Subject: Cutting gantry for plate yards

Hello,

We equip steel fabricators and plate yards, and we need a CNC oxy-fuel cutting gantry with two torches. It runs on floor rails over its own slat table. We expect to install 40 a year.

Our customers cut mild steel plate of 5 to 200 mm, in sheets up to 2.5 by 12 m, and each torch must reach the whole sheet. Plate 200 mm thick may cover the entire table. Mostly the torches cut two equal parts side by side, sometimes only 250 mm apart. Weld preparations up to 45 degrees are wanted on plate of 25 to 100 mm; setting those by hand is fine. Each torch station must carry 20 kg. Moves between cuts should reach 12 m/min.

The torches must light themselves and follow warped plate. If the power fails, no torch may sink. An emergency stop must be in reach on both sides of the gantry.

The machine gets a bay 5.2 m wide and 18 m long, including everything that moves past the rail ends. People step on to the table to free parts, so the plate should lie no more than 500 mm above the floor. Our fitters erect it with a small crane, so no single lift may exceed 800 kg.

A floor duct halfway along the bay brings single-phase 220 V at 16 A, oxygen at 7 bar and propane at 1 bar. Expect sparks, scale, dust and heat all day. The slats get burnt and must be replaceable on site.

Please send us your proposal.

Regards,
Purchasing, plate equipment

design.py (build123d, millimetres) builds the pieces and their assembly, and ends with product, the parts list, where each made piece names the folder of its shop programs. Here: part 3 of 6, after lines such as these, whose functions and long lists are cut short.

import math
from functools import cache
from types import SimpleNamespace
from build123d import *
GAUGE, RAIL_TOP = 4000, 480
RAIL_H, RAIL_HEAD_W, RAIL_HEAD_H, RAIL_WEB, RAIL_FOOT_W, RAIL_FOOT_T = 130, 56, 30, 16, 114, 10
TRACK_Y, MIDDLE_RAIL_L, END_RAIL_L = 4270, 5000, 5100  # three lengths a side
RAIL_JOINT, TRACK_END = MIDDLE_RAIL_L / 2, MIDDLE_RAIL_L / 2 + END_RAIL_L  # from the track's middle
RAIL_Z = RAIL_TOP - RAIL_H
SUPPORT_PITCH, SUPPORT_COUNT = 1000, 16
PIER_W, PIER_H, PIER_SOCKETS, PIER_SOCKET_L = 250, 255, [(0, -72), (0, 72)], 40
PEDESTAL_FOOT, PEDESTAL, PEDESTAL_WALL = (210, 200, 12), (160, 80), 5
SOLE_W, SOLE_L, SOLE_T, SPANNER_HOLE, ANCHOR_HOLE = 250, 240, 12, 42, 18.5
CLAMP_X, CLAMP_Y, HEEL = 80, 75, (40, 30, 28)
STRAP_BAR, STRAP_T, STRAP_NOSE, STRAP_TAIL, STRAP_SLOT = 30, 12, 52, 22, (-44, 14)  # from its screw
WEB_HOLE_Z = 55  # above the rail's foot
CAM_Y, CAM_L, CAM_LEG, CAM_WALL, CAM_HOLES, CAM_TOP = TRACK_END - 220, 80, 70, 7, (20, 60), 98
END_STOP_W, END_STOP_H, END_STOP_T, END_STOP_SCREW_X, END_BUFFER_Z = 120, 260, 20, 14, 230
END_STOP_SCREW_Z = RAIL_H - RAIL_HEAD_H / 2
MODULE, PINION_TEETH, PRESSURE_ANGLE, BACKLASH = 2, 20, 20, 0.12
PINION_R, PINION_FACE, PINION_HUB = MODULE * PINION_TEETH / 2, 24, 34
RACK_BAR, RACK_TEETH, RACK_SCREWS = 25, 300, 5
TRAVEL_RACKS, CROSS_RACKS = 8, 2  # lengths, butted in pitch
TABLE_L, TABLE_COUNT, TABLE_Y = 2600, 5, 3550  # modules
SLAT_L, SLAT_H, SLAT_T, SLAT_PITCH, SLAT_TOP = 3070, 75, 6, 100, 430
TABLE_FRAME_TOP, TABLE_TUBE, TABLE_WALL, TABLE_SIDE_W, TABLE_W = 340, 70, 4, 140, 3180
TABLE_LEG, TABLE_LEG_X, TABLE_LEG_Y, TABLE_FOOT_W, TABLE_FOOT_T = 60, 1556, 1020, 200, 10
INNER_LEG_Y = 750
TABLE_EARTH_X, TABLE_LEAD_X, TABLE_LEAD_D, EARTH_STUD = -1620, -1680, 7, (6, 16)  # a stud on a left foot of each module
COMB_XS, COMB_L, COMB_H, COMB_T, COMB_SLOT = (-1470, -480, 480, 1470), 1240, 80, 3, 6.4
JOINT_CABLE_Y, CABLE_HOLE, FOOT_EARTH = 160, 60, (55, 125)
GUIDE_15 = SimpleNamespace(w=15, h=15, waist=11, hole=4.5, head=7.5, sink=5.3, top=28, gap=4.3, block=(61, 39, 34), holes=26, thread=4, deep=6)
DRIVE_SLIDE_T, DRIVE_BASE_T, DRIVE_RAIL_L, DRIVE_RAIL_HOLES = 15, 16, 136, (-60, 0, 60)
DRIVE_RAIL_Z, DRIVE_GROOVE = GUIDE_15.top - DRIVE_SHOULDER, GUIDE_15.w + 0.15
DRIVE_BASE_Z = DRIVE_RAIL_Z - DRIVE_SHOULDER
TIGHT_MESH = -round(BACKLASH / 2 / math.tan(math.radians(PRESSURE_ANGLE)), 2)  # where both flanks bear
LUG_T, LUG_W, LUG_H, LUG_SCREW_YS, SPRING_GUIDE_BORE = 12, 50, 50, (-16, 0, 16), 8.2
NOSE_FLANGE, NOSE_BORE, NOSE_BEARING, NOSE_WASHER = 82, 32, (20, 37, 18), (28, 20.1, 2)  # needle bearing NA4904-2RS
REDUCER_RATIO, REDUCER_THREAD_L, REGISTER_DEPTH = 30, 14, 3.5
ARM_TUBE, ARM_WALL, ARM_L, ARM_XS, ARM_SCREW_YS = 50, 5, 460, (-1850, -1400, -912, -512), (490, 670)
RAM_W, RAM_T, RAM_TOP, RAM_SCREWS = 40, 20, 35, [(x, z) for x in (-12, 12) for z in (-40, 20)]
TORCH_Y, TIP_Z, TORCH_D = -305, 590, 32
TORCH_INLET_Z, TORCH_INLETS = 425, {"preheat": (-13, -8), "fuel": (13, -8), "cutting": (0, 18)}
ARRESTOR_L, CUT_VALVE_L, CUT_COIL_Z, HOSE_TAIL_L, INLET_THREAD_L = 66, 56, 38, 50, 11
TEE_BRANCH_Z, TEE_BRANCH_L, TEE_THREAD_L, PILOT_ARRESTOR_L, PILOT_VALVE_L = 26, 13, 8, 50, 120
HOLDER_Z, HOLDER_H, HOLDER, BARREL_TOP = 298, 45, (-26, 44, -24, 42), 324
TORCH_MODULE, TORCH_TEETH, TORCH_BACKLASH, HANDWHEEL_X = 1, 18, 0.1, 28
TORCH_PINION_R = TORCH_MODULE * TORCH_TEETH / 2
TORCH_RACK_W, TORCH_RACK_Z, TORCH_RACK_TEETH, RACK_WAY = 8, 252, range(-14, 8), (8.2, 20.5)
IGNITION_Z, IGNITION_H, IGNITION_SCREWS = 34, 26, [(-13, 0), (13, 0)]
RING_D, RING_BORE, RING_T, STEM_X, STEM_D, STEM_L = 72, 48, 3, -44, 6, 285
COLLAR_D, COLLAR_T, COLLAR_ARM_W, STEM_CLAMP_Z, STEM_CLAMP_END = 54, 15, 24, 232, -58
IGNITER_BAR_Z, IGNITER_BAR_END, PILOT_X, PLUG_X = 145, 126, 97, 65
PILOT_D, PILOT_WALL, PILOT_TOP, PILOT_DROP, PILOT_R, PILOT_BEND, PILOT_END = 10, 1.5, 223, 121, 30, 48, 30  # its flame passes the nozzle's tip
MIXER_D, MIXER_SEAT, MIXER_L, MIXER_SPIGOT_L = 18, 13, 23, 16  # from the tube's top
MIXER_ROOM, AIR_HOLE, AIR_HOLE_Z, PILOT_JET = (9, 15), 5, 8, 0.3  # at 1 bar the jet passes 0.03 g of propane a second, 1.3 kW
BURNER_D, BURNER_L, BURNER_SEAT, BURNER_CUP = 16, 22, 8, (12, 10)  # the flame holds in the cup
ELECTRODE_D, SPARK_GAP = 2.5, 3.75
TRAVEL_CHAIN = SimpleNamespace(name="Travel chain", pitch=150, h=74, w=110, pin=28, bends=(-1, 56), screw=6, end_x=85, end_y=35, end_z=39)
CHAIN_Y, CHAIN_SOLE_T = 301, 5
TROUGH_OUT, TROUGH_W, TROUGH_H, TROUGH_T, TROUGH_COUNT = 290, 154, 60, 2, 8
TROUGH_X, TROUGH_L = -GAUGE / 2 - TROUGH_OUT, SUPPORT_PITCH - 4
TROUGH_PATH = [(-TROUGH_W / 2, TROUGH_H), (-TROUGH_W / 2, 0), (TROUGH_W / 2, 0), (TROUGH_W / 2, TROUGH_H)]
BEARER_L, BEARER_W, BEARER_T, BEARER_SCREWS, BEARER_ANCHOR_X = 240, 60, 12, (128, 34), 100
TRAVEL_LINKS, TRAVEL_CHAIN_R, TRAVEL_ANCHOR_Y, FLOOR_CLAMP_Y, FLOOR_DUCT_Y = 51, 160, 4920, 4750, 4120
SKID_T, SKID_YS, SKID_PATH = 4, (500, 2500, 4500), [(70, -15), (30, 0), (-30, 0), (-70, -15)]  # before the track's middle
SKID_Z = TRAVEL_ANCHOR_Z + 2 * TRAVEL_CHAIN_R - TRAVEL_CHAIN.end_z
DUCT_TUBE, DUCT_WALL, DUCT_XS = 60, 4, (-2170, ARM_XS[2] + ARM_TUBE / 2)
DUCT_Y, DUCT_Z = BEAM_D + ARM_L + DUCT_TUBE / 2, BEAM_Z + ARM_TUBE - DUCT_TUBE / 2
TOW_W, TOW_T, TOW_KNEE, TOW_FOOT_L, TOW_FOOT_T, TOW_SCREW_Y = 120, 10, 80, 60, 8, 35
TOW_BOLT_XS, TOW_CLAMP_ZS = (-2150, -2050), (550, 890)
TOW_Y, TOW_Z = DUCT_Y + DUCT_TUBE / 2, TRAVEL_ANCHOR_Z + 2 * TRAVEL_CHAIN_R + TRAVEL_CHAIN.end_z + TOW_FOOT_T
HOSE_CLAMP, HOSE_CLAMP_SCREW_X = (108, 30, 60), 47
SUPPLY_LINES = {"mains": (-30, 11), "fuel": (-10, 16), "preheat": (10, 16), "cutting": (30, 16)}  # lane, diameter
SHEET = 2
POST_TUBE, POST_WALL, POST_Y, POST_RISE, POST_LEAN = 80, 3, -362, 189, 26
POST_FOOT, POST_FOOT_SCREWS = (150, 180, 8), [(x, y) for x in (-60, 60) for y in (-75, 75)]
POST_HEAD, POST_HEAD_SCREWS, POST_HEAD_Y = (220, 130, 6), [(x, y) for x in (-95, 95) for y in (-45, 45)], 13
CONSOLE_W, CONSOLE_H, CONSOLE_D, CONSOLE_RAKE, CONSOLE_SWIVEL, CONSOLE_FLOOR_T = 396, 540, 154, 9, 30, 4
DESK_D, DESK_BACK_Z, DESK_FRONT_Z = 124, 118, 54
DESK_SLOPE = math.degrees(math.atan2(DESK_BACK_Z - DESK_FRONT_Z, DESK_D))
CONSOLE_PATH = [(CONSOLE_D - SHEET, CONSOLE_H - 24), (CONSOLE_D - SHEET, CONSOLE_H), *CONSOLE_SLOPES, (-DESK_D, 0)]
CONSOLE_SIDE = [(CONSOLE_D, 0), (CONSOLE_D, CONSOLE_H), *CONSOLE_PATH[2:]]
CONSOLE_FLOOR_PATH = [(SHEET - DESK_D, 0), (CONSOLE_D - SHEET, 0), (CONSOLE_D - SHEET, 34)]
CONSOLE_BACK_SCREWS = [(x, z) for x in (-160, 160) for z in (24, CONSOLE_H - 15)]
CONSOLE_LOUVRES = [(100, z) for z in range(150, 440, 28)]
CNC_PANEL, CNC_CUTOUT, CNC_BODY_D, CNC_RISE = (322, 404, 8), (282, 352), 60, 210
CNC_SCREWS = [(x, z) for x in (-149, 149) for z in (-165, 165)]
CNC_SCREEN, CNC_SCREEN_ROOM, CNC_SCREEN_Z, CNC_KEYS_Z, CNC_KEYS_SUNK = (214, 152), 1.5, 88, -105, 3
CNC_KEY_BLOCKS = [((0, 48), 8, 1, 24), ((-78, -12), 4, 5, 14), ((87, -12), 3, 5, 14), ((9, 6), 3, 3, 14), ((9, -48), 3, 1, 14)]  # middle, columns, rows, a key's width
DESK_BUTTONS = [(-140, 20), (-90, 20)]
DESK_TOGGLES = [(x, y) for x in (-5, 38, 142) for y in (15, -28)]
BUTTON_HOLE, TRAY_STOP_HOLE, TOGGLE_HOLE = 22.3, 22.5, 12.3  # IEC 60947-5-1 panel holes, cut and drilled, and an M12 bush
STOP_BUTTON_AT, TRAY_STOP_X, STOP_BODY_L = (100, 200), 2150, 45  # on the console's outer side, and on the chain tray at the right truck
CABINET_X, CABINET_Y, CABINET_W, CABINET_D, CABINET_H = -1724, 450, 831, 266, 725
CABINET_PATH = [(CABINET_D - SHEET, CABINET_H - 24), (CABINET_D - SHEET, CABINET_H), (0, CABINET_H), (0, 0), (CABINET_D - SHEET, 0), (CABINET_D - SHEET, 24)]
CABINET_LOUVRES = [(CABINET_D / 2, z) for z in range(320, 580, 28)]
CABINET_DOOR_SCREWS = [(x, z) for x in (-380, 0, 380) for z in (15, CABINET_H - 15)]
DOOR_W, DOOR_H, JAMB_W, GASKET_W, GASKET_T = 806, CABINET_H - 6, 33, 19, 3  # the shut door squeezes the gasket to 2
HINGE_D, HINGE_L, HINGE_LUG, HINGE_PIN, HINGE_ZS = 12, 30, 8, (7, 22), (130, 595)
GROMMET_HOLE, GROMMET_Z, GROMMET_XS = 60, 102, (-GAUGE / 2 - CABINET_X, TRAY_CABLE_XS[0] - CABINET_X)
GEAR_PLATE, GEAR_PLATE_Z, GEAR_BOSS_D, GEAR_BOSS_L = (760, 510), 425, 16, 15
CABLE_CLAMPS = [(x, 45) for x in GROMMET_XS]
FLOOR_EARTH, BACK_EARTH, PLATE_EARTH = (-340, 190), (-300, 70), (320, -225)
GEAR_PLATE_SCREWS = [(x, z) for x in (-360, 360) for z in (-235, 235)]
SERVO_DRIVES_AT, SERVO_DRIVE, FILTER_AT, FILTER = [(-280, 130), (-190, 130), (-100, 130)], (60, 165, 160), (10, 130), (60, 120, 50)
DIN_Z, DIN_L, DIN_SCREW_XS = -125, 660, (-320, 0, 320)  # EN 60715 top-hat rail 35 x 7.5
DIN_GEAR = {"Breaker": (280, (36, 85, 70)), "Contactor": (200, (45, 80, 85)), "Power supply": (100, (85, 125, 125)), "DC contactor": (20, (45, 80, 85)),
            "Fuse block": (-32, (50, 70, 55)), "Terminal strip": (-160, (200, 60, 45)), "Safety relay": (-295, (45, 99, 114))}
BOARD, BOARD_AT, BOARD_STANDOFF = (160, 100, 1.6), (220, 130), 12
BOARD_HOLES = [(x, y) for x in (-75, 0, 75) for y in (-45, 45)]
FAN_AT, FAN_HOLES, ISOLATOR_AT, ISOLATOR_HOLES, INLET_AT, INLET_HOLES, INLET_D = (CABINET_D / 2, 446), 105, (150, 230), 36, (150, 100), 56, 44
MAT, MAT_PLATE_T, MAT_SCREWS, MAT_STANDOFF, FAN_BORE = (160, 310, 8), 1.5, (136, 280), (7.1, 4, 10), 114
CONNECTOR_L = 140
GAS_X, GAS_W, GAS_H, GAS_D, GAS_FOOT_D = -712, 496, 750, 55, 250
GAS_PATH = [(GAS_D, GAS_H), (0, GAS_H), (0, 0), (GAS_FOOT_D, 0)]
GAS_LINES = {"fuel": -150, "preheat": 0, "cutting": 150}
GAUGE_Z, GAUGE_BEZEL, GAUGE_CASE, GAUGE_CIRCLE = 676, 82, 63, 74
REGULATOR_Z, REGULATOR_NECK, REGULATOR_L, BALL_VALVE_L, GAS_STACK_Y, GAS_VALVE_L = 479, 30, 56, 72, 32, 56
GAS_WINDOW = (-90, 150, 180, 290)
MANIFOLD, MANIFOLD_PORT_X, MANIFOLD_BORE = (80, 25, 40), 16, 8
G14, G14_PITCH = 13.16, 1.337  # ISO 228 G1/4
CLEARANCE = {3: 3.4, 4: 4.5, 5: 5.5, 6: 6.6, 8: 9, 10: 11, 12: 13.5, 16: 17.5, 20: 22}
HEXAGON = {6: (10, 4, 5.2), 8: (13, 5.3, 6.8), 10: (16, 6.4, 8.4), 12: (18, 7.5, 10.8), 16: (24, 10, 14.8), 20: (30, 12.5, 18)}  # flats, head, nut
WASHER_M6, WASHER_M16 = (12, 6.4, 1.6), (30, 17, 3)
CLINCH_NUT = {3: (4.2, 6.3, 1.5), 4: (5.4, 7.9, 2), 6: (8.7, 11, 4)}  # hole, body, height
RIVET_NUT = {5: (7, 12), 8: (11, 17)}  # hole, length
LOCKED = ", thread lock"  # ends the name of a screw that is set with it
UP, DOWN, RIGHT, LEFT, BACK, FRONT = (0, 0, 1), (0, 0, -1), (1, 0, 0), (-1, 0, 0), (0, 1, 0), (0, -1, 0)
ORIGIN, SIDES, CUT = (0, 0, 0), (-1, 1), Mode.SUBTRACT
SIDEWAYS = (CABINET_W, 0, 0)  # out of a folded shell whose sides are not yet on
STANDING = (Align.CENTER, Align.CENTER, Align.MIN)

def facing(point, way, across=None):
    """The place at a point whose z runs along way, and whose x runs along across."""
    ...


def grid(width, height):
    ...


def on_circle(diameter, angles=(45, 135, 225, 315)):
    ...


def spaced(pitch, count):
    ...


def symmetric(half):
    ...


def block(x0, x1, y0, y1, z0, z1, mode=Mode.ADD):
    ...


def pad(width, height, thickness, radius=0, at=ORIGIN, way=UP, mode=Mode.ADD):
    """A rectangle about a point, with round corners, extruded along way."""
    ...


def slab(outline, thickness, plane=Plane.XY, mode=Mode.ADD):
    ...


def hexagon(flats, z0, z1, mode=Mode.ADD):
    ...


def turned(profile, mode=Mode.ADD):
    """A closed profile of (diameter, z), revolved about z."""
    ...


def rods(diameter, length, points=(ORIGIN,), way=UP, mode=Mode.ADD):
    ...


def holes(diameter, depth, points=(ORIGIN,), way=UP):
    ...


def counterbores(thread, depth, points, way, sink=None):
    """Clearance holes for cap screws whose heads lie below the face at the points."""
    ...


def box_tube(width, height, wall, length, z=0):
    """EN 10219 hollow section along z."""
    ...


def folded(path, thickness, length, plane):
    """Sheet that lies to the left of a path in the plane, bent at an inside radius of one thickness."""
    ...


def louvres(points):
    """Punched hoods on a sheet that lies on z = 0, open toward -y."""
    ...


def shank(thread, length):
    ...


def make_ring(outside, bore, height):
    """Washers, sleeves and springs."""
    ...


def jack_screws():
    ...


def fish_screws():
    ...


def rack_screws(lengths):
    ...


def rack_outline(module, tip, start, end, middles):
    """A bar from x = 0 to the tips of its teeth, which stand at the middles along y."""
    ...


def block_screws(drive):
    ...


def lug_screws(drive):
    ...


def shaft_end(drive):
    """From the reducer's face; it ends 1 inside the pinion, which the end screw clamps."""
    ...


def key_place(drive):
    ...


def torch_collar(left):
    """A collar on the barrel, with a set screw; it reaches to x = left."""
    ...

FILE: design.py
@cache
def make_igniter_bar():
    with BuildPart() as bar:
        pad(IGNITER_BAR_END, COLLAR_ARM_W, COLLAR_T, 4, (IGNITER_BAR_END / 2, 0))
        torch_collar(-COLLAR_D / 2)
        holes(PILOT_D + 0.1, COLLAR_T, [(PILOT_X, 0)])
        holes(6, COLLAR_ARM_W / 2, [(PILOT_X, 0, COLLAR_T / 2)], FRONT)
        holes(10, COLLAR_T, [(PLUG_X, 0)])
    return bar.part


@cache
def make_stem_clamp():
    """Insulates the sensor from the torch."""
    with BuildPart() as clamp:
        torch_collar(STEM_CLAMP_END)
        holes(STEM_D + 0.1, COLLAR_T, [(STEM_X, 0)])
        holes(4, STEM_X - STEM_CLAMP_END, [(STEM_X, 0, COLLAR_T / 2)], LEFT)
    return clamp.part


@cache
def make_sensor_ring():
    with BuildPart() as ring:
        rods(RING_D, RING_T)
        pad(24, 14, RING_T, 5, (STEM_X + 5, 0))
        holes(RING_BORE, RING_T)
        holes(STEM_D + 0.2, RING_T, [(STEM_X, 0)])
    return ring.part


@cache
def make_sensor_stem():
    with BuildPart() as stem:
        rods(STEM_D, STEM_L)
    return stem.part


def pilot_mouth():
    """The end of the pilot tube, from its top."""
    return Pos(-PILOT_R, 0, -PILOT_DROP) * Rot(0, PILOT_BEND, 0) * Pos(PILOT_R, 0, -PILOT_END)


@cache
def make_pilot_tube():
    bend_end = (pilot_mouth() * Pos(0, 0, PILOT_END)).position
    with BuildPart() as tube:
        with BuildLine() as path:
            Line(ORIGIN, (0, 0, -PILOT_DROP))
            TangentArc((0, 0, -PILOT_DROP), bend_end, tangent=DOWN)
            Line(bend_end, pilot_mouth().position)
        with BuildSketch():
            Circle(PILOT_D / 2)
            Circle(PILOT_D / 2 - PILOT_WALL, mode=CUT)
        sweep(path=path.wire())
    return tube.part


@cache
def make_pilot_burner():
    tip = BURNER_SEAT - BURNER_L
    with BuildPart() as burner:
        turned([(0, BURNER_SEAT), (BURNER_D, BURNER_SEAT), (BURNER_D, tip + 5), (BURNER_D - 2, tip), (0, tip)])
        holes(PILOT_D + 0.1, BURNER_SEAT)
        holes(PILOT_D - 2 * PILOT_WALL, BURNER_L, [(0, 0, tip)])
        holes(*BURNER_CUP, [(0, 0, tip)])
    return burner.part


@cache
def make_pilot_mixer():
    """The jet blows down the tube and draws air in through two holes."""
    top = MIXER_L + MIXER_SPIGOT_L
    with BuildPart() as mixer:
        turned([(0, -MIXER_SEAT), (MIXER_D, -MIXER_SEAT), (MIXER_D, MIXER_L - 2), (MIXER_D - 4, MIXER_L), (PILOT_D, MIXER_L), (PILOT_D, top - 0.5), (PILOT_D - 1, top), (0, top)])
        holes(PILOT_D + 0.1, MIXER_SEAT, way=DOWN)
        holes(*MIXER_ROOM)
        holes(5, MIXER_L)
        holes(4.2, top)
        holes(AIR_HOLE, MIXER_D, [(-MIXER_D / 2, 0, AIR_HOLE_Z)], RIGHT)
        holes(4, MIXER_D / 2, [(0, 0, -MIXER_SEAT / 2)], FRONT)
    return mixer.part


@cache
def make_pilot_jet():
    with BuildPart() as jet:
        shank(5, 4)
        hexagon(6, 0, 3)
        rods(4, 4)
        holes(2.5, 7, [(0, 0, -4)])
        holes(PILOT_JET, 4)
    return jet.part


@cache
def make_torch():
    inlets, teeth = list(TORCH_INLETS.values()), [HOLDER_Z + (k + 0.5) * math.pi * TORCH_MODULE for k in TORCH_RACK_TEETH]
    rack = rack_outline(TORCH_MODULE, HANDWHEEL_X - TORCH_PINION_R + TORCH_MODULE, TORCH_RACK_Z, BARREL_TOP, teeth)
    with BuildPart() as torch:
        hexagon(26, 45, 72)  # nozzle nut
        turned([(0, 72), (26, 72), (TORCH_D - 0.04, 84), (TORCH_D - 0.04, BARREL_TOP), (46, BARREL_TOP), (50, BARREL_TOP + 2), (50, 350), (0, 350)])
        slab(rack, TORCH_RACK_W, Plane.XZ.offset(-TORCH_RACK_W / 2))
        rods(11, TORCH_INLET_Z - 350, [(x, y, 350) for x, y in inlets])
        rods(20, 10, [(x, y, TORCH_INLET_Z - 10) for x, y in inlets])
        rods(16, INLET_THREAD_L, [(x, y, TORCH_INLET_Z) for x, y in inlets])
        for point, way in (((-20, -8, 338), LEFT), ((14, -14, 338), FRONT), ((-13, -8, 388), FRONT)):  # needle valves
            rods(9, 20, [point], way)
            rods(22, 9, [Vector(point) + Vector(way) * 18], way)
        holes(14, 15, [(0, 0, 45)])
        holes(6, 290, [(0, 0, 50)])  # gas ways
        holes(42, 2, [(0, 0, 340)])
        holes(5, 100, [(x, y, 341) for x, y in inlets])
    return torch.part


@cache
def make_nozzle():
    with BuildPart() as nozzle:
        turned([(2, 0), (8, 0), (14, 22), (14, 60), (2, 60)])
    return nozzle.part


def union_nut(fuel=False):
    """EN 560 M16 x 1.5 hose connection; those for fuel are left-handed, and notched to show it."""
    hexagon(20, 0, 16)
    holes(16, INLET_THREAD_L + 1)
    if fuel:
        turned([(21, 8), (24, 6.5), (24, 9.5)], CUT)


@cache
def make_flashback_arrestor(fuel=False):
    with BuildPart() as arrestor:
        turned([(0, 16), (17, 16), (17, 20), (22, 22), (22, ARRESTOR_L), (16, ARRESTOR_L), (16, ARRESTOR_L + INLET_THREAD_L), (0, ARRESTOR_L + INLET_THREAD_L)])
        union_nut(fuel)
        Hole(2.5)
    return arrestor.part


@cache
def make_pilot_arrestor():
    with BuildPart() as arrestor:
        hexagon(15, 0, 12)
        turned([(0, 12), (17, 12), (17, 36), (12, 38), (12, PILOT_ARRESTOR_L), (0, PILOT_ARRESTOR_L)])
        holes(12, TEE_THREAD_L + 1)
        Hole(2)
    return arrestor.part


@cache
def make_hose_tail():
    with BuildPart() as tail:
        rods(13, HOSE_TAIL_L)
        union_nut()
        Hole(2.5)
    return tail.part

@cache
def make_fuel_tee():
    with BuildPart() as tee:
        rods(15, HOSE_TAIL_L)
        rods(14, TEE_BRANCH_L, [(0, 0, TEE_BRANCH_Z)], RIGHT)
        rods(12, TEE_BRANCH_L + TEE_THREAD_L, [(0, 0, TEE_BRANCH_Z)], RIGHT)  # EN 560 M12 x 1, left-handed
        union_nut(fuel=True)
        Hole(2.5)
        holes(4, TEE_BRANCH_L + TEE_THREAD_L, [(0, 0, TEE_BRANCH_Z)], RIGHT)
    return tee.part


@cache
def make_cutting_valve():
    """A union nut draws it on to the torch, so that its coil need not turn."""
    with BuildPart() as valve:
        block(-12, 12, -11, 13, 20, CUT_VALVE_L)
        rods(16, CUT_VALVE_L + INLET_THREAD_L)
        rods(14, 30, [(0, 4, CUT_COIL_Z)], LEFT)
        pad(36, 40, 42, 6, (-28, 8, CUT_COIL_Z), LEFT)  # coil
        union_nut()
        Hole(2.5)
    return valve.part


@cache
def make_pilot_valve():
    with BuildPart() as valve:
        hexagon(17, -12, 18)  # compression fitting and cock
        rods(16, 10, [(0, -8, 6)], FRONT)
        rods(12, PILOT_VALVE_L)
        pad(32, 30, 60, 3, (0, 0, 42))
        holes(PILOT_D, 12, way=DOWN)
        Hole(2)
    return valve.part


@cache
def make_spark_plug():
    """Its wire is bent to stand before the burner's jet; the spark jumps to the earthed burner."""
    ahead = Pos(PILOT_X - PLUG_X, 0, PILOT_TOP - IGNITER_BAR_Z) * pilot_mouth() * Pos(0, 0, BURNER_SEAT - BURNER_L - SPARK_GAP - ELECTRODE_D / 2)
    with BuildPart() as plug:
        with BuildLine() as wire:
            FilletPolyline((0, 0, -44), (0, 0, -56), (ahead * Pos(-20, 0)).position, (ahead * Pos(-2, 0)).position, radius=4)
        with BuildSketch(Plane.XY.offset(-44)):
            Circle(ELECTRODE_D / 2)
        sweep(path=wire.wire())
        turned([(0, -48), (14, -48), (18, -44), (18, 0), (10, 0), (10, COLLAR_T), (7, COLLAR_T), (7, COLLAR_T + 14), (0, COLLAR_T + 14)])
    return plug.part


@cache
def make_ignition_coil():
    with BuildPart() as coil:
        pad(RAM_W, IGNITION_H, 36, 4)
        counterbores(4, 36, [(x, y, 36) for x, y in IGNITION_SCREWS], DOWN)
    return coil.part


# ==== Drag chains


def chain_cheeks(chain, x, reach, outer):
    """A pair of cheeks round a pivot at x: outer ones have its holes, inner ones its pins."""
    y, thickness = (chain.w / 2 - 4, 4) if outer else (chain.w / 2 - 8, 3.8)
    for s in SIDES:
        rods(chain.h, thickness, [(x, s * y, 0)], (0, s, 0))
        block(x, x + reach, s * y, s * (y + thickness), -chain.h / 2, chain.h / 2)
        if outer:
            holes(chain.pin + 0.2, thickness, [(x, s * y, 0)], (0, s, 0))
        else:
            rods(chain.pin, 7, [(x, s * y, 0)], (0, s, 0))


def make_chain_link(chain):
    middle, inside = chain.pitch / 2, chain.w / 2 - 8
    with BuildPart() as link:
        chain_cheeks(chain, 0, middle + 6, True)
        chain_cheeks(chain, chain.pitch, -middle - 6, False)
        block(middle - 6, middle + 6, -chain.w / 2, chain.w / 2, -chain.h / 2, chain.h / 2)  # cross bars
        block(middle - 6, middle + 6, -inside, inside, 6 - chain.h / 2, chain.h / 2 - 6, CUT)
    return link.part


def chain_bracket(chain, way, outer):
    half, reach = chain.w / 2 - (0 if outer else 4.2), way * (chain.end_x + 15)
    chain_cheeks(chain, 0, reach, outer)
    block(way * (chain.h / 2 + 6), reach, -half, half, -chain.end_z, CHAIN_SOLE_T - chain.end_z)
    holes(CLEARANCE[chain.screw], CHAIN_SOLE_T, [(way * chain.end_x, s * chain.end_y, -chain.end_z) for s in SIDES])


def make_chain_moving_end(chain):
    with BuildPart() as end:
        chain_bracket(chain, -1, False)
    return end.part


def make_chain_fixed_end(chain):
    with BuildPart() as end:
        chain_bracket(chain, 1, True)
    return end.part


@cache
def make_trough_bearer():
    with BuildPart() as bearer:
        pad(BEARER_L, BEARER_W, BEARER_T)
        holes(CLEARANCE[10], BEARER_T, [(s * BEARER_ANCHOR_X, 0) for s in SIDES])  # for the site's floor anchors
        holes(6, BEARER_T, grid(*BEARER_SCREWS))
    return bearer.part


@cache
def make_chain_skid():
    """Carries the travel chain's upper run where that reaches out past the trough."""
    with BuildPart() as skid:
        folded(SKID_PATH, SKID_T, TROUGH_OUT + TROUGH_W / 2 - PEDESTAL[0] / 2, Plane.YZ)
    return skid.part


def trough_screws():
    return grid(BEARER_SCREWS[0], SUPPORT_PITCH - BEARER_SCREWS[1])


def trough_nuts():
    """For the chain's fixed end and a hose clamp, from the middle of the first length."""
    middle = TRACK_Y + SUPPORT_PITCH / 2
    return [(s * x, y - middle) for s in SIDES for x, y in ((TRAVEL_CHAIN.end_y, TRAVEL_ANCHOR_Y - TRAVEL_CHAIN.end_x), (HOSE_CLAMP_SCREW_X, FLOOR_CLAMP_Y))]


@cache
def make_trough():
    with BuildPart() as trough:
        folded(TROUGH_PATH, TROUGH_T, TROUGH_L, Plane.XZ.offset(-TROUGH_L / 2))
        holes(CLEARANCE[6], TROUGH_T, trough_screws())
        holes(CLINCH_NUT[6][0], TROUGH_T, trough_nuts())
    return trough.part


@cache
def make_supply_duct():
    """Carries the three supply hoses over the bed, out of the sparks."""
    left, right = DUCT_XS
    with BuildPart() as duct:
        box_tube(DUCT_TUBE, DUCT_TUBE, DUCT_WALL, right - left)
        holes(RIVET_NUT[8][0], DUCT_WALL, [(DUCT_TUBE / 2, 0, x - left) for x in TOW_BOLT_XS], LEFT)
    return duct.part


def make_duct_guard():
    """Keeps the hoses off the duct's sawn edge."""
    inside = DUCT_TUBE - 2 * DUCT_WALL
    with BuildPart() as guard:
        pad(DUCT_TUBE, DUCT_TUBE, 3, 2 * DUCT_WALL)
        pad(inside + 0.6, inside + 0.6, 10, DUCT_WALL + 0.3, way=DOWN)
        pad(inside - 3, inside - 3, 13, DUCT_WALL - 1.5, (0, 0, 3), DOWN, CUT)
    return guard.part


@cache
def make_tow_arm():
    half, reach = TOW_W / 2, TOW_BOLT_XS[1] + DUCT_TUBE / 2 - TROUGH_X
    under, top = (DUCT_Z + s * DUCT_TUBE / 2 - TOW_Z for s in SIDES)
    with BuildPart() as arm:
        slab([(-half, 0), (half, 0), (half, under - TOW_KNEE), (half + TOW_KNEE, under), (reach, under), (reach, top), (-half, top)], TOW_T)
        holes(CLEARANCE[8], TOW_T, [(x - TROUGH_X, DUCT_Z - TOW_Z) for x in TOW_BOLT_XS])
        holes(6, TOW_T, [(s * HOSE_CLAMP_SCREW_X, z - TOW_Z) for s in SIDES for z in TOW_CLAMP_ZS])
    return arm.part


@cache
def make_tow_foot():
    with BuildPart() as foot:
        block(-TOW_W / 2, TOW_W / 2, 0, TOW_FOOT_L, -TOW_FOOT_T, 0)
        holes(6, TOW_FOOT_T, [(s * TRAVEL_CHAIN.end_y, TOW_SCREW_Y) for s in SIDES], DOWN)
    return foot.part


@cache
def make_hose_clamp():
    with BuildPart() as clamp:
        pad(*HOSE_CLAMP, 3)
        for lane, diameter in SUPPLY_LINES.values():
            holes(diameter, HOSE_CLAMP[1], [(lane, -HOSE_CLAMP[1] / 2, TRAVEL_CHAIN.end_z)], BACK)
        holes(CLEARANCE[6], HOSE_CLAMP[2], [(s * HOSE_CLAMP_SCREW_X, 0) for s in SIDES])
    return clamp.part


# ==== Console


@cache
def make_post_foot():
    with BuildPart() as foot:
        pad(*POST_FOOT, 8)
        holes(CLEARANCE[8], POST_FOOT[2], POST_FOOT_SCREWS)
        holes(CABLE_HOLE, POST_FOOT[2])
    return foot.part


@cache
def make_console_post():
    length = POST_RISE / math.cos(math.radians(POST_LEAN))
    with BuildPart() as post:
        box_tube(POST_TUBE, POST_TUBE, POST_WALL, length + POST_TUBE, -POST_TUBE / 2)
        split(bisect_by=Plane(Rot(-POST_LEAN, 0, 0)), keep=Keep.TOP)
        split(bisect_by=Plane(Pos(0, 0, length) * Rot(-POST_LEAN, 0, 0)), keep=Keep.BOTTOM)
    return post.part


@cache
def make_post_head():
    with BuildPart() as head:
        pad(*POST_HEAD, 8)
        holes(CLEARANCE[6], POST_HEAD[2], POST_HEAD_SCREWS)
        holes(CABLE_HOLE, POST_HEAD[2])
    return head.part


def on_desk(x, y):
    """A place on the sloping switch panel, from its middle."""
    return Pos(0, -DESK_D / 2, (DESK_BACK_Z + DESK_FRONT_Z) / 2) * Rot(DESK_SLOPE, 0, 0) * Pos(x, y)


def on_face():
    """The controller's middle on the console's raked face."""
    return Pos(0, 0, DESK_BACK_Z) * Rot(90 - CONSOLE_RAKE, 0, 0) * Pos(0, CNC_RISE)


@cache
def make_console_front():
    with BuildPart() as front:
        folded(CONSOLE_PATH, SHEET, CONSOLE_W, Plane.YZ.offset(-CONSOLE_W / 2))
        with BuildSketch(Plane(on_face())):
            RectangleRounded(*CNC_CUTOUT, 3)
            with Locations(*CNC_SCREWS):
                Circle(CLEARANCE[4] / 2)
        extrude(amount=2 * SHEET, both=True, mode=CUT)
        holes(CLINCH_NUT[4][0], SHEET, [(x, CONSOLE_D - SHEET, z) for x, z in CONSOLE_BACK_SCREWS], FRONT)
        for diameter, points in ((BUTTON_HOLE, DESK_BUTTONS), (TOGGLE_HOLE, DESK_TOGGLES)):
            with Locations(*[on_desk(x, y) for x, y in points]):
                Hole(diameter / 2, 2 * SHEET)
    return front.part


@cache
def make_console_floor():
    with BuildPart() as floor:
        folded(CONSOLE_FLOOR_PATH, CONSOLE_FLOOR_T, CONSOLE_W, Plane.YZ.offset(-CONSOLE_W / 2))
        holes(CLINCH_NUT[6][0], CONSOLE_FLOOR_T, [(x, POST_HEAD_Y + y) for x, y in POST_HEAD_SCREWS])
        holes(CABLE_HOLE, CONSOLE_FLOOR_T, [(0, POST_HEAD_Y)])
        holes(CLINCH_NUT[4][0], CONSOLE_FLOOR_T, [(x, CONSOLE_D - SHEET, z) for x, z in CONSOLE_BACK_SCREWS], FRONT)
    return floor.part


@cache
def make_console_inner_side():
    with BuildPart() as side:
        slab(CONSOLE_SIDE, SHEET)
        louvres(CONSOLE_LOUVRES)
    return side.part


@cache
def make_console_outer_side():
    with BuildPart() as side:
        slab(CONSOLE_SIDE, SHEET)
        holes(BUTTON_HOLE, SHEET, [STOP_BUTTON_AT])
    return side.part


@cache
def make_console_back():
    with BuildPart() as back:
        pad(CONSOLE_W - 1, CONSOLE_H - 8, SHEET, 2, (0, CONSOLE_H / 2))
        holes(CLEARANCE[5], SHEET, CONSOLE_BACK_SCREWS)
    return back.part


@cache
def make_cnc_controller():
    face, keypad = CNC_PANEL[2], make_cnc_keypad()
    with BuildPart() as cnc:
        pad(*CNC_PANEL, 6)
        pad(CNC_CUTOUT[0] - 2, CNC_CUTOUT[1] - 2, CNC_BODY_D, 4, way=DOWN)
        pad(280, 200, 5, 18, (0, CNC_SCREEN_Z, face))  # raised frames of screen and keypad
        pad(280, 150, 5, 18, (0, CNC_KEYS_Z, face))
        chamfer(cnc.edges().group_by(Axis.Z)[-1], 4)
        pad(*CNC_SCREEN, 5, at=(0, CNC_SCREEN_Z, face), mode=CUT)
        pad(236, 124, 5, at=(0, CNC_KEYS_Z, face), mode=CUT)
        with Locations((0, CNC_KEYS_Z, face - CNC_KEYS_SUNK)):
            add(keypad, mode=CUT)
        holes(4, 7, CNC_SCREWS)
    return cnc.part


@cache
def make_cnc_screen():
    with BuildPart() as screen:
        pad(*[size - 2 * CNC_SCREEN_ROOM for size in CNC_SCREEN], 2)
    return screen.part


@cache
def make_cnc_keypad():
    with BuildPart() as keypad:
        pad(236, 124, 1)
        for middle, columns, rows, width in CNC_KEY_BLOCKS:
            with Locations(middle), GridLocations(width + 4, 18, columns, rows):
                Box(width, 14, 7, align=STANDING)
    return keypad.part


@cache
def make_push_button():
    with BuildPart() as button:
        turned([(0, -36), (20, -36), (20, -14), (22, -14), (22, 0), (30, 0), (29, 10), (24, 10), (23, 14), (0, 14)])
    return button.part


@cache
def make_stop_button():
    with BuildPart() as button:
        turned([(0, -STOP_BODY_L), (20, -STOP_BODY_L), (20, -14), (22, -14), (22, 0), (30, 0), (30, 11), (20, 11), (20, 20), (40, 22), (40, 33), (30, 39), (0, 39)])
    return button.part


@cache
def make_toggle_switch():
    with BuildPart() as toggle:
        pad(17, 29, 20, 1, (0, 0, -SHEET), DOWN)
        rods(12, 11, [(0, 0, -SHEET)])
        turned([(0, 7), (4, 7), (6, 26), (4, 27), (0, 27)])
    return toggle.part


# ==== Cabinet


def outrigger_screws(middle, xs):
    return [(x - middle, y - CABINET_Y) for x in xs for y in ARM_SCREW_YS]


@cache
def make_cabinet_shell():
    with BuildPart() as shell:
        folded(CABINET_PATH, SHEET, CABINET_W, Plane.YZ.offset(-CABINET_W / 2))
        holes(10, SHEET, outrigger_screws(CABINET_X, ARM_XS[:2]))
        holes(GROMMET_HOLE, SHEET, [(x, 0, GROMMET_Z) for x in GROMMET_XS], BACK)
        holes(CLINCH_NUT[4][0], SHEET, [(x, CABINET_D - SHEET, z) for x, z in CABINET_DOOR_SCREWS], FRONT)
        holes(6, SHEET, [FLOOR_EARTH, *CABLE_CLAMPS])
    return shell.part


def air_way():
    """Louvres, and holes for the standoffs of the filter behind them."""
    with Locations(FAN_AT):
        holes(MAT_STANDOFF[0], SHEET, grid(*MAT_SCREWS))
    louvres(CABINET_LOUVRES)


@cache
def make_cabinet_inner_side():
    with BuildPart() as side:
        block(0, CABINET_D, 0, CABINET_H, 0, SHEET)
        air_way()
    return side.part


def around(point, pitch):
    return [(point[0] + x, point[1] + y) for x, y in grid(pitch, pitch)]


@cache
def make_cabinet_outer_side():
    with BuildPart() as side:
        block(0, CABINET_D, 0, CABINET_H, 0, SHEET)
        holes(CLEARANCE[4], SHEET, around(FAN_AT, FAN_HOLES) + around(ISOLATOR_AT, ISOLATOR_HOLES) + around(INLET_AT, INLET_HOLES))
        holes(10, SHEET, [ISOLATOR_AT])
        holes(INLET_D + 1, SHEET, [INLET_AT])
        air_way()
    return side.part


@cache
def make_cabinet_back():
    with BuildPart() as back:
        pad(DOOR_W, DOOR_H, SHEET, 2, (0, CABINET_H / 2))
        holes(CLEARANCE[5], SHEET, CABINET_DOOR_SCREWS)
        holes(6, SHEET, [BACK_EARTH])
    return back.part


@cache
def make_cabinet_jamb():
    with BuildPart() as jamb:
        pad(JAMB_W, CABINET_PATH[0][1] - CABINET_PATH[-1][1], SHEET)
    return jamb.part


@cache
def make_door_gasket():
    with BuildPart() as gasket:
        pad(DOOR_W, DOOR_H, GASKET_T, 2, (0, CABINET_H / 2))
        pad(DOOR_W - 2 * GASKET_W, DOOR_H - 2 * GASKET_W, GASKET_T, at=(0, CABINET_H / 2), mode=CUT)
        holes(CLEARANCE[5], GASKET_T, CABINET_DOOR_SCREWS)
    return gasket.part


def hinge_half(way):
    rods(HINGE_D, HINGE_L, way=(0, 0, way))
    block(0, HINGE_LUG, -HINGE_LUG / 2, HINGE_LUG / 2, 0, way * HINGE_L)


@cache
def make_hinge_pin():
    with BuildPart() as half:
        hinge_half(-1)
        rods(*HINGE_PIN)
    return half.part


@cache
def make_hinge_socket():
    with BuildPart() as half:
        hinge_half(1)
        holes(HINGE_PIN[0] + 0.2, HINGE_PIN[1] + 2)
    return half.part


@cache
def make_filter_mat():
    with BuildPart() as mat:
        pad(*MAT, 5)
        holes(MAT_STANDOFF[0], MAT[2], grid(*MAT_SCREWS))
    return mat.part


@cache
def make_filter_plate():
    with BuildPart() as plate:
        pad(*MAT[:2], MAT_PLATE_T, 5)
        holes(FAN_BORE, MAT_PLATE_T)
        holes(CLEARANCE[4], MAT_PLATE_T, grid(*MAT_SCREWS) + grid(FAN_HOLES, FAN_HOLES))
    return plate.part


def make_gear_plate_boss():
    return make_ring(GEAR_BOSS_D, 6, GEAR_BOSS_L)


def lug_holes(size, at=(0, 0)):
    return [(at[0], at[1] + s * (size[1] / 2 + 7)) for s in SIDES]


def gear_screws():
    return [*[point for at in SERVO_DRIVES_AT for point in lug_holes(SERVO_DRIVE, at)], *lug_holes(FILTER, FILTER_AT)]


def board_screws():
    return [(BOARD_AT[0] + x, BOARD_AT[1] + z) for x, z in BOARD_HOLES]


@cache
def make_mounting_plate():
    with BuildPart() as plate:
        pad(*GEAR_PLATE, SHEET, 5)
        holes(8, SHEET, GEAR_PLATE_SCREWS)
        holes(CLINCH_NUT[4][0], SHEET, gear_screws() + [(x, DIN_Z) for x in DIN_SCREW_XS])
        holes(CLINCH_NUT[3][0], SHEET, board_screws())
        holes(6, SHEET, [PLATE_EARTH])
    return plate.part


def lugged_case(size):
    pad(*size, 2)
    pad(size[0], size[1] + 28, 2, 2)
    holes(CLEARANCE[4], 2, lug_holes(size))


@cache
def make_servo_drive():
    width, height, depth = SERVO_DRIVE
    with BuildPart() as amplifier:
        lugged_case(SERVO_DRIVE)
        for z in range(20, depth - 30, 12):  # cooling fins
            block(width / 2 - 12, width / 2, -height / 2, height / 2, z, z + 7, CUT)
        for y in (-60, -20, 20, 60):  # plugs: motor, encoder, command, mains
            pad(16, 30, 10, at=(0, y, depth))
    return amplifier.part


@cache
def make_mains_filter():
    with BuildPart() as case:
        lugged_case(FILTER)
    return case.part


@cache
def make_din_rail():
    half = [(13.5, 0), (13.5, 6.5), (17.5, 6.5), (17.5, 7.5), (12.5, 7.5), (12.5, 1)]
    with BuildPart() as rail:
        slab(symmetric(half), DIN_L, Plane.YZ.offset(-DIN_L / 2))
        holes(CLEARANCE[4], 1, [(x, 0) for x in DIN_SCREW_XS])
    return rail.part


@cache
def make_din_device(name):
    width, height, depth = DIN_GEAR[name][1]
    with BuildPart() as device:
        pad(width, height, 0.7 * depth, at=(0, 0, 7.5))
        pad(width, 0.55 * height, depth, at=(0, 0, 7.5))
        for s in SIDES:  # the foot's clips, and the terminals
            slab([(s * 17.6, 7.5), (s * 17.6, 6.4), (s * 17, 6.4), (s * 17.6, 2), (s * 19, 2), (s * 19, 7.5)], width, Plane.YZ.offset(-width / 2))
            holes(6, 5, [(x, s * 0.39 * height, 7.5 + 0.7 * depth) for x in spaced(15, width // 15)], DOWN)
    return device.part


@cache
def make_valve_board():
    with BuildPart() as board:
        pad(*BOARD)
        holes(3.2, BOARD[2], BOARD_HOLES)
    return board.part


@cache
def make_board_standoff():
    with BuildPart() as standoff:
        hexagon(5.5, 0, BOARD_STANDOFF)
        shank(3, 6)
        holes(3, 8, [(0, 0, BOARD_STANDOFF)], DOWN)
    return standoff.part


@cache
def make_cabinet_fan():
    with BuildPart() as fan:
        pad(120, 120, 25, 6, way=DOWN)
        holes(FAN_BORE, 25, way=DOWN)
        rods(44, 25, way=DOWN)
        with Locations((0, 0, -12)), PolarLocations(39, 7):
            Box(38, 26, 1.5, rotation=(35, 0, 0))
        holes(4, 10, grid(FAN_HOLES, FAN_HOLES), DOWN)
    return fan.part


@cache
def make_isolator():
    with BuildPart() as switch:
        pad(48, 48, 55, 4, way=DOWN)
        pad(6, 6, 18)
        holes(4, 10, grid(ISOLATOR_HOLES, ISOLATOR_HOLES), DOWN)
    return switch.part


@cache
def make_isolator_knob():
    with BuildPart() as knob:
        rods(36, 8)
        pad(12, 44, 24, 4)
        pad(5.92, 5.92, 13, mode=CUT)  # pushed on a square of 6
    return knob.part


@cache
def make_mains_inlet():
    with BuildPart() as inlet:
        pad(70, 70, 30, 6, way=DOWN)
        rods(INLET_D, 38)
        holes(INLET_D - 5, 36, [(0, 0, 2)])
        rods(5, 30, on_circle(17, (30, 150, 270)))
        holes(4, 10, grid(INLET_HOLES, INLET_HOLES), DOWN)
    return inlet.part


@cache
def make_mains_connector():
    with BuildPart() as connector:
        turned([(0, 2), (INLET_D - 5.5, 2), (INLET_D - 5.5, 39), (52, 39), (48, 110), (30, 122), (28, CONNECTOR_L), (0, CONNECTOR_L)])
        holes(4.92, 32, on_circle(17, (30, 150, 270)))  # sprung sleeves, on pins of 5
    return connector.part


@cache
def make_grommet(hole, wall):
    with BuildPart() as grommet:
        turned([(hole - 8, -2), (hole + 4, -2), (hole + 4, 0), (hole, 0), (hole, wall), (hole + 2.5, wall), (hole + 1, wall + 2), (hole - 8, wall + 2)])
    return grommet.part


@cache
def make_cable_bush():
    d = CABLE_HOLE
    with BuildPart() as bush:
        turned([(d - 8, -15), (d - 1, -15), (d + 0.8, -12), (d + 0.8, 0), (d + 8, 0), (d + 8, 3), (d - 8, 3)])
    return bush.part


@cache
def make_cable_clamp():
    middle = GROMMET_Z - SHEET
    with BuildPart() as clamp:
        rods(12, middle)
        rods(GROMMET_HOLE, 16, [(0, -8, middle)], BACK)
        holes(GROMMET_HOLE - 8, 16, [(0, -8, middle)], BACK)
        holes(6, 16)
    return clamp.part


# ==== Gas panel


def gauge_screws():
    return [(line + x, GAUGE_Z + z) for line in GAS_LINES.values() for x, z in on_circle(GAUGE_CIRCLE, (90, 210, 330))]


@cache
def make_gas_panel():
    x0, x1, z0, z1 = GAS_WINDOW
    with BuildPart() as panel:
        folded(GAS_PATH, SHEET, GAS_W, Plane.YZ.offset(-GAS_W / 2))
        holes(10, SHEET, outrigger_screws(GAS_X, ARM_XS[2:]))
        holes(GAUGE_CASE + 1, SHEET, [(x, 0, GAUGE_Z) for x in GAS_LINES.values()], BACK)
        holes(CLINCH_NUT[3][0], SHEET, [(x, 0, z) for x, z in gauge_screws()], BACK)
        holes(REGULATOR_NECK + 0.5, SHEET, [(x, 0, REGULATOR_Z) for x in GAS_LINES.values()], BACK)
        pad(x1 - x0, z1 - z0, SHEET, 15, ((x0 + x1) / 2, 0, (z0 + z1) / 2), BACK, CUT)
    return panel.part


@cache
def make_gas_panel_side():
    with BuildPart() as side:
        slab([(0, 0), (GAS_FOOT_D, 0), (GAS_FOOT_D, 30), (GAS_D, 240), (GAS_D, GAS_H), (0, GAS_H)], SHEET)
    return side.part


@cache
def make_pressure_gauge():
    with BuildPart() as gauge:
        turned([(0, -42), (12, -42), (12, -26), (GAUGE_CASE, -26), (GAUGE_CASE, 0), (GAUGE_BEZEL, 0), (GAUGE_BEZEL, 2), (66, 2), (63, 8), (57, 8), (56, 3), (0, 3)])
        rods(7, 5)
        slab([(2, -2), (-2, 2), (-18, -17)], 4)  # pointer
        with Locations((0, 0, 3)), PolarLocations(24, 11, -45, 270, endpoint=True):
            Box(5, 1, 0.6, mode=CUT)  # the scale's ticks
        holes(CLEARANCE[3], 2, on_circle(GAUGE_CIRCLE, (90, 210, 330)))
    return gauge.part


@cache
def make_regulator():
    """The neck points along z through the panel; the outlet faces -y and the inlet -z."""
    middle = SHEET - GAS_STACK_Y
    with BuildPart() as regulator:
        pad(52, 56, REGULATOR_L, 8, way=DOWN)
        rods(REGULATOR_NECK, 18)
        rods(10, 45)
        rods(8, 12, [(0, 28, middle)], BACK)  # gauge port
        holes(G14, 11, [(0, -28, middle)], BACK)
        holes(G14, 11, [(0, 0, -REGULATOR_L)])
        holes(6, 28, [(0, -28, middle)], BACK)
        holes(8, 30, [(0, 0, -REGULATOR_L)])
    return regulator.part


@cache
def make_regulator_knob():
    with BuildPart() as knob:
        turned([(0, 0), (54, 0), (54, 18), (42, 22), (42, 50), (38, 53), (0, 53)])
        holes(6, 30, [(x, y, 23) for x, y in on_circle(45, range(15, 360, 30))])
        holes(9.92, 28)  # pushed on a stem of 10
    return knob.part


@cache
def make_ball_valve():
    with BuildPart() as valve:
        rods(G14, 10, way=DOWN)
        hexagon(22, 0, 42)
        rods(10, BALL_VALVE_L)  # tail for the supply hose
        rods(8, 22, [(0, 0, 21)], BACK)
        block(-6, 6, 20, 24, 12, 66)
        Hole(3)
    return valve.part


@cache
def make_gas_valve():
    with BuildPart() as valve:
        pad(26, 26, GAS_VALVE_L, 3, way=DOWN)
        rods(G14, GAS_VALVE_L + 18, [(0, 0, 9)], DOWN)
        rods(14, 18, [(0, 0, -GAS_VALVE_L / 2)], BACK)
        pad(32, 38, 40, 6, (0, 16, -GAS_VALVE_L / 2), BACK)  # coil
        Hole(3)
    return valve.part


@cache
def make_manifold():
    """One inlet above and an outlet below for each station, joined by a plugged cross bore."""
    length, _, height = MANIFOLD
    outlets = [(s * MANIFOLD_PORT_X, 0, -height / 2) for s in SIDES]
    with BuildPart() as manifold:
        Box(*MANIFOLD)
        for points, way in (([(0, 0, height / 2)], DOWN), (outlets, UP)):
            holes(G14, 13, points, way)
            holes(6, height / 2, points, way)
        holes(MANIFOLD_BORE, length / 2 + MANIFOLD_PORT_X + 4, [(length / 2, 0)], LEFT)
        holes(G14, 13, [(length / 2, 0)], LEFT)
    return manifold.part


@cache
def make_hose_nipple():
    with BuildPart() as nipple:
        rods(G14, 9, way=DOWN)
        hexagon(17, 0, 7)
        rods(11, 32)
        Hole(3)
    return nipple.part


@cache
def make_manifold_plug():
    with BuildPart() as plug:
        rods(G14, 9, way=DOWN)
        rods(18, 4)
        hexagon(6, -2, 4, CUT)
    return plug.part


# ==== Assembly: where each copy sits, what it moves with, and how it goes in

PLACES, BODIES = {}, {"ground": []}
JOINS, JOINTS, COUPLES, STOPS, LOOPS, SPRINGS, DRIVES, CABLES = ([] for _ in range(8))


class Frame:
    """A set of axes on a body, in which copies are placed; it notes the steps that put them there."""

    def __init__(self, body, place=Pos(), steps=None):
        self.body, self.place, self.steps = body, place, [] if steps is None else steps

    def at(self, place=Pos(), body=None):
        """Other axes, or another body, for the same run of steps."""
        return Frame(body or self.body, self.place * place, self.steps)

    def aside(self, place=Pos(), body=None):
        """A sub-assembly that is built on the bench."""
        return Frame(body or self.body, self.place * place)

    def point(self, *point):
        return [round(c, 3) for c in (self.place * Pos(*point)).position]

    def way(self, way):
        return [round(c, 6) for c in (self.place * Pos(*way)).position - self.place.position]

    def via(self, *points):
        return [(self.body, Vector(self.point(*point))) for point in points]

    def copy(self, piece, place=Pos(), body=None):
        PLACES.setdefault(piece, []).append(self.place * place)
        name = f"{piece}-{len(PLACES[piece])}"
        BODIES.setdefault(body or self.body, []).append(name)
        return name

    def step(self, names, way, travel=120):
        """way is a direction, or a list of moves from the place outward."""
        self.steps.append({"put": names, **({"path": [*map(self.way, way)]} if isinstance(way, list) else {"from": self.way(way), "travel": travel})})
        return names

    def put(self, piece, place=Pos(), way=UP, travel=120, **joins):
        """One copy, coming from way; weld=[...], press=[...] and the like name what it is joined to."""
        return self.put_all(piece, [place], way, travel, **joins)[0]

    def put_all(self, piece, places, way=UP, travel=120, **joins):
        names = [self.copy(piece, place) for place in places]
        JOINS.extend([name, other, how] for name in names for how, others in joins.items() for other in others)
        return self.step(names, way, travel)

    def fasten(self, piece, points, way, *out):
        """Screws or nuts whose heads look along way; out: further moves that leave a closed room."""
        length = piece.removesuffix(LOCKED).rpartition("x")[2]
        travel = 10 + int(length) if length.isdigit() else 35
        return self.put_all(piece, [facing(point, way) for point in points], [Vector(way) * travel, *out] if out else way, travel)

    def fasten_rail(self, piece, points, way, blocks, shift):
        """The screws of a profile rail; blocks (copy: its middle) are slid aside for those that they cover."""
        reach = Vector(shift).length / 2
        covered = [point for point in points if any(abs((Vector(point) - Vector(middle)).dot(Vector(shift).normalized())) < reach for middle in blocks.values())]
        self.fasten(piece, [point for point in points if point not in covered], way)
        self.fasten(piece, covered, way)
        self.steps[-1]["aside"] = {name: self.way(shift) for name in blocks}

    def clinch(self, thread, sheet, points, way):
        """Self-clinching nuts on the face of a sheet that looks along way."""
        self.put_all(f"Clinch nut M{thread}", [facing(point, way) for point in points], [Vector(way) * 15, SIDEWAYS], press=[sheet])

    def earth(self, sheet):
        """An earth stud with its washer and nut, in a sheet whose far face is z = 0."""
        self.put("Clinch stud M6x16", way=DOWN, travel=30, press=[sheet])
        self.put("Washer M6", Pos(0, 0, SHEET), [(0, 0, 25), SIDEWAYS])
        self.put("Earth nut M6", Pos(0, 0, SHEET + WASHER_M6[2]), [(0, 0, 25), SIDEWAYS])

    def take(self, group, name, way, travel=200):
        self.steps.append({"group": name, "steps": group.steps})
        self.step([f"@{name}"], way, travel)

    def joint(self, name, kind, moves, point, axis, **more):
        JOINTS.append({"name": name, "type": kind, "on": self.body, "moves": moves, "at": self.point(*point), "axis": self.way(axis), **more})

    def bearing(self, name, place, inner_body, outer_body, way):
        return self.step([self.copy(f"{name} inner ring", place, inner_body), self.copy(f"{name} outer ring", place, outer_body)], way)


def level(points, z):
    return [(x, y, z) for x, y in points]

def lay_track(track, left):
    """One rail on its supports, +x outboard; the left one has the chain skids and the flags for the limit switches. Gives the front rail and the rack."""
    foot_top, clamps = PIER_H + PEDESTAL_FOOT[2], []
    for y in spaced(SUPPORT_PITCH, SUPPORT_COUNT):
        track.put("Pier", Pos(0, y))
        chair = track.aside(Pos(0, y))
        pedestal = chair.put("Pedestal", Pos(0, 0, foot_top), weld=[chair.put("Pedestal foot", Pos(0, 0, PIER_H))])
        if left and y in SKID_YS:
            chair.put("Chain skid", Pos(PEDESTAL[0] / 2, 0, SKID_Z), RIGHT, weld=[pedestal])
        sole = chair.put("Sole plate", Pos(0, 0, RAIL_Z - SOLE_T), weld=[pedestal])
        chair.put_all("Heel block", [Pos(x, dy, RAIL_Z) for x, dy in grid(2 * CLAMP_X, 2 * CLAMP_Y)], weld=[sole])
        track.take(chair, pedestal, UP)
        track.fasten("Hex bolt M16x40", [(x, y + dy, foot_top) for x, dy in PIER_SOCKETS], UP)
        clamps += [(x, y + dy) for x, dy in grid(2 * CLAMP_X, 2 * CLAMP_Y)]
    track.put("Middle rail", Pos(0, 0, RAIL_Z), travel=200)
    rails = [track.put("Floor rail", Pos(0, 0, RAIL_Z) * Rot(0, 0, 90 - 90 * s * track.way(BACK)[1]), travel=200) for s in SIDES]
    track.put_all("Fishplate", [facing((RAIL_WEB / 2, s * RAIL_JOINT, RAIL_Z + WEB_HOLE_Z), RIGHT) for s in SIDES], RIGHT)
    track.fasten("Cap screw M10x30", [(-RAIL_WEB / 2, y, RAIL_Z + WEB_HOLE_Z) for y in fish_screws()], LEFT)
    track.fasten("Jack screw M10x30", level(jack_screws(), RAIL_Z + 30), UP)
    track.put_all("Rail clamp", [Pos(x, y, RAIL_Z) * Rot(0, 0, 180 * (x < 0)) for x, y in clamps])
    track.fasten("Cap screw M12x35", level(clamps, RAIL_Z + HEEL[2] + STRAP_T), UP)
    for s in SIDES if left else ():
        start = s * (CAM_Y + CAM_L / 2) - CAM_L / 2
        track.put("Limit flag", Pos(-RAIL_WEB / 2, start, RAIL_Z + CAM_TOP) * Rot(0, 180, 0), [(0, -s * 150, 0), (-150, 0, 0)])
        track.fasten("Cap screw M8x25", [(RAIL_WEB / 2, start + y, RAIL_Z + WEB_HOLE_Z) for y in CAM_HOLES], RIGHT)
    rack_z = RAIL_TOP - RAIL_HEAD_H - RACK_BAR / 2
    rack = track.put("Travel rack", Pos(RAIL_WEB / 2, 0, rack_z), RIGHT)
    track.fasten("Cap screw M8x25", [(-RAIL_WEB / 2, y, rack_z) for y in rack_screws(TRAVEL_RACKS)], LEFT)
    return rails[0], rack


def end_track(track):
    """The end stops. Gives the two buffers."""
    buffers = []
    for s in SIDES:
        end = track.at(facing((0, s * TRACK_END, RAIL_Z), (0, s, 0), (-s, 0, 0)))
        end.put("End stop")
        end.fasten("Cap screw M12x35", [(k * END_STOP_SCREW_X, END_STOP_SCREW_Z, END_STOP_T) for k in SIDES], UP)
        buffers.append(end.put("End buffer", facing((0, END_BUFFER_Z), DOWN), DOWN, 40))
    return buffers


def build_table(table):
    def leg(x, y):
        feet[x, y] = table.put("Table foot", Pos(x, y))
        return table.put("Table leg", Pos(x, y, TABLE_FOOT_T), weld=[feet[x, y]])

    middle, feet = TABLE_FRAME_TOP - TABLE_TUBE / 2, {}
    sides = [table.put("Table side", facing((s * (TABLE_W - TABLE_SIDE_W) / 2, 0, middle), BACK), weld=[leg(s * TABLE_LEG_X, k * TABLE_LEG_Y) for k in SIDES]) for s in SIDES]
    stringers = [table.put("Table stringer", facing((x, 0, middle), BACK), weld=[leg(x, k * INNER_LEG_Y) for k in SIDES]) for x in COMB_XS[1:3]]
    table.put_all("Table bearer", [facing((0, s * (TABLE_L - 4 - TABLE_TUBE) / 2, middle), RIGHT) for s in SIDES], weld=[*sides, *stringers])
    for s in SIDES:
        combs = [table.put("Slat comb", Pos(x, s * TABLE_L / 4, TABLE_FRAME_TOP), weld=[tube]) for x, tube in zip(COMB_XS, (sides[0], *stringers, sides[1]))]
        table.put_all("Slat", [Pos(0, s * TABLE_L / 4 + y, SLAT_TOP - SLAT_H) for y in spaced(SLAT_PITCH, TABLE_L // SLAT_PITCH // 2)], rests=combs)
    earth = table.at(Pos(TABLE_EARTH_X, TABLE_LEG_Y, TABLE_FOOT_T))  # the stud is capped for painting
    earth.put("Earth stud", weld=[feet[-TABLE_LEG_X, TABLE_LEG_Y]])
    earth.put("Washer M6")
    earth.put("Earth nut M6", Pos(0, 0, WASHER_M6[2]))


def fit_drive_guide(guide, drive, body):
    """A rail with its blocks; for each screw they are slid away from it."""
    room = (DRIVE_RAIL_L - GUIDE_15.block[0]) / 2 - max(drive.blocks)
    blocks = {guide.copy("Drive guide block", Pos(x, 0), body): x for x in drive.blocks}
    guide.step([guide.copy("Drive rail"), *blocks], UP)
    for x in DRIVE_RAIL_HOLES:
        guide.fasten("Cap screw M4x20" + LOCKED, [(x, 0, GUIDE_15.h - GUIDE_15.sink)], UP)
        guide.steps[-1]["aside"] = {name: guide.way((math.copysign(room, at - x), 0, 0)) for name, at in blocks.items()}


def fit_drive(base, drive, tag, axis, rack, rolled):
    """A drive base with its guides, slide, reducer, servo, pinion and spring. rolled: the pinion's way from a rack joint, along y."""
    name = drive.name
    slide_body, pinion_body, rotor_body = (f"{tag} {part}" for part in ("drive slide", "pinion", "rotor"))
    base.put(f"{name} drive base", Pos(0, 0, DRIVE_BASE_Z))
    for y in (-drive.guide_y, drive.guide_y):
        fit_drive_guide(base.at(facing((drive.rail_x, y, DRIVE_RAIL_Z), DOWN)), drive, slide_body)

    slide = base.aside(body=slide_body)
    reducer = slide.at(Pos(0, 0, drive.nose))
    output = reducer.at(Rot(0, 0, math.degrees(rolled / PINION_R) % (360 / PINION_TEETH)), pinion_body)
    motor = reducer.at(facing(drive.motor_at, drive.motor_way))
    low = shaft_end(drive) - 1
    slide.put(f"{name} drive slide")
    if drive.nose:
        nose = slide.put("Drive nose")
        _, outer = reducer.bearing("Nose bearing", Pos(0, 0, -drive.drop - NOSE_BEARING[2]), pinion_body, slide_body, DOWN)
        JOINS.append([outer, nose, "press"])
    _, shaft, hub = slide.step([reducer.copy(f"{name} reducer"), output.copy(f"{name} reducer output"), motor.copy(f"{name} reducer input", body=rotor_body)], UP)
    slide.fasten(f"Cap screw M{drive.screw}x{30 if drive.nose else 16}{LOCKED}", level(on_circle(drive.circle), drive.screw + 0.5 - DRIVE_SLIDE_T), DOWN)
    servo = motor.step([motor.copy(f"{name} servo motor"), motor.copy(f"{name} servo rotor", body=rotor_body)], UP)
    motor.fasten(f"Cap screw M{drive.screw - 1}x16", level(on_circle(drive.motor_circle), 8), UP)
    if drive.nose:
        output.put("Nose washer", Pos(0, 0, low + drive.pinion), DOWN)
    output.put(f"{name} key", key_place(drive), RIGHT, 20)
    gear = output.put(f"{name} pinion", facing((0, 0, low + drive.pinion), DOWN) if drive.nose else Pos(0, 0, low), DOWN)
    output.put("Pinion washer", Pos(0, 0, low - 2), DOWN)
    output.fasten(f"Cap screw M{drive.screw}x16{LOCKED}", [(0, 0, low - 2)], DOWN)
    base.take(slide, f"{tag} gearing", DOWN, 400)
    moving = base.at(body=slide_body)
    moving.fasten("Cap screw M4x18" + LOCKED, level(block_screws(drive), -DRIVE_SLIDE_T), DOWN)

    # Along the rod: a nut that preloads the spring, its guide, the spring, the fixed lug, and two nuts that end the slide's way toward the rack
    z, side = -DRIVE_SLIDE_T / 2, int(math.copysign(1, drive.lug_x))
    seat_x, stop_x, nut = drive.lug_x - drive.spring.fitted, drive.lug_x + LUG_T + drive.follow, HEXAGON[8][2]
    stack = [("Nut M8", seat_x - 3 - nut), (f"{name} spring guide", seat_x), (f"{name} mesh spring", seat_x), ("Spring lug", drive.lug_x), ("Nut M8", stop_x), ("Nut M8", stop_x + nut)]
    moving.put(f"Threaded rod M8x{drive.rod[1]}{LOCKED}", facing((drive.rod[0], 0, z), RIGHT), (side, 0, 0))
    names = []
    for piece, x in stack[::side]:
        if piece == "Spring lug":
            names.append(base.put(piece, Pos(x, 0, DRIVE_BASE_Z), (side, 0, 0)))
            base.fasten("Cap screw M6x30" + LOCKED, level(lug_screws(drive), DRIVE_BASE_Z + DRIVE_BASE_T), UP)
        else:
            names.append(moving.put(piece, facing((x, 0, z), RIGHT), (side, 0, 0)))
    _, guide, spring, lug, _, _ = names[::side]

    base.joint(f"{tag} mesh", "slide", slide_body, (0, 0, DRIVE_BASE_Z / 2), RIGHT, range=[TIGHT_MESH, drive.give])
    moving.joint(pinion_body, "hinge", pinion_body, ORIGIN, UP)
    reducer.joint(rotor_body, "hinge", rotor_body, drive.motor_at, drive.motor_way)
    STOPS.extend([{"joint": f"{tag} mesh", "at": TIGHT_MESH, "between": [gear, rack]}, {"joint": f"{tag} mesh", "at": drive.give, "between": [guide, lug]}])
    SPRINGS.append({"copy": spring, "from": [base.body, base.point(drive.lug_x, 0, z)], "to": [slide_body, base.point(seat_x, 0, z)]})
    COUPLES.append({"follows": pinion_body, "drive": axis, "ratio": sum(base.way(BACK)) * math.degrees(1 / PINION_R), "between": [gear, rack]})
    COUPLES.append({"follows": rotor_body, "drive": pinion_body, "ratio": REDUCER_RATIO, "between": [hub, shaft], "unit": True})
    return servo
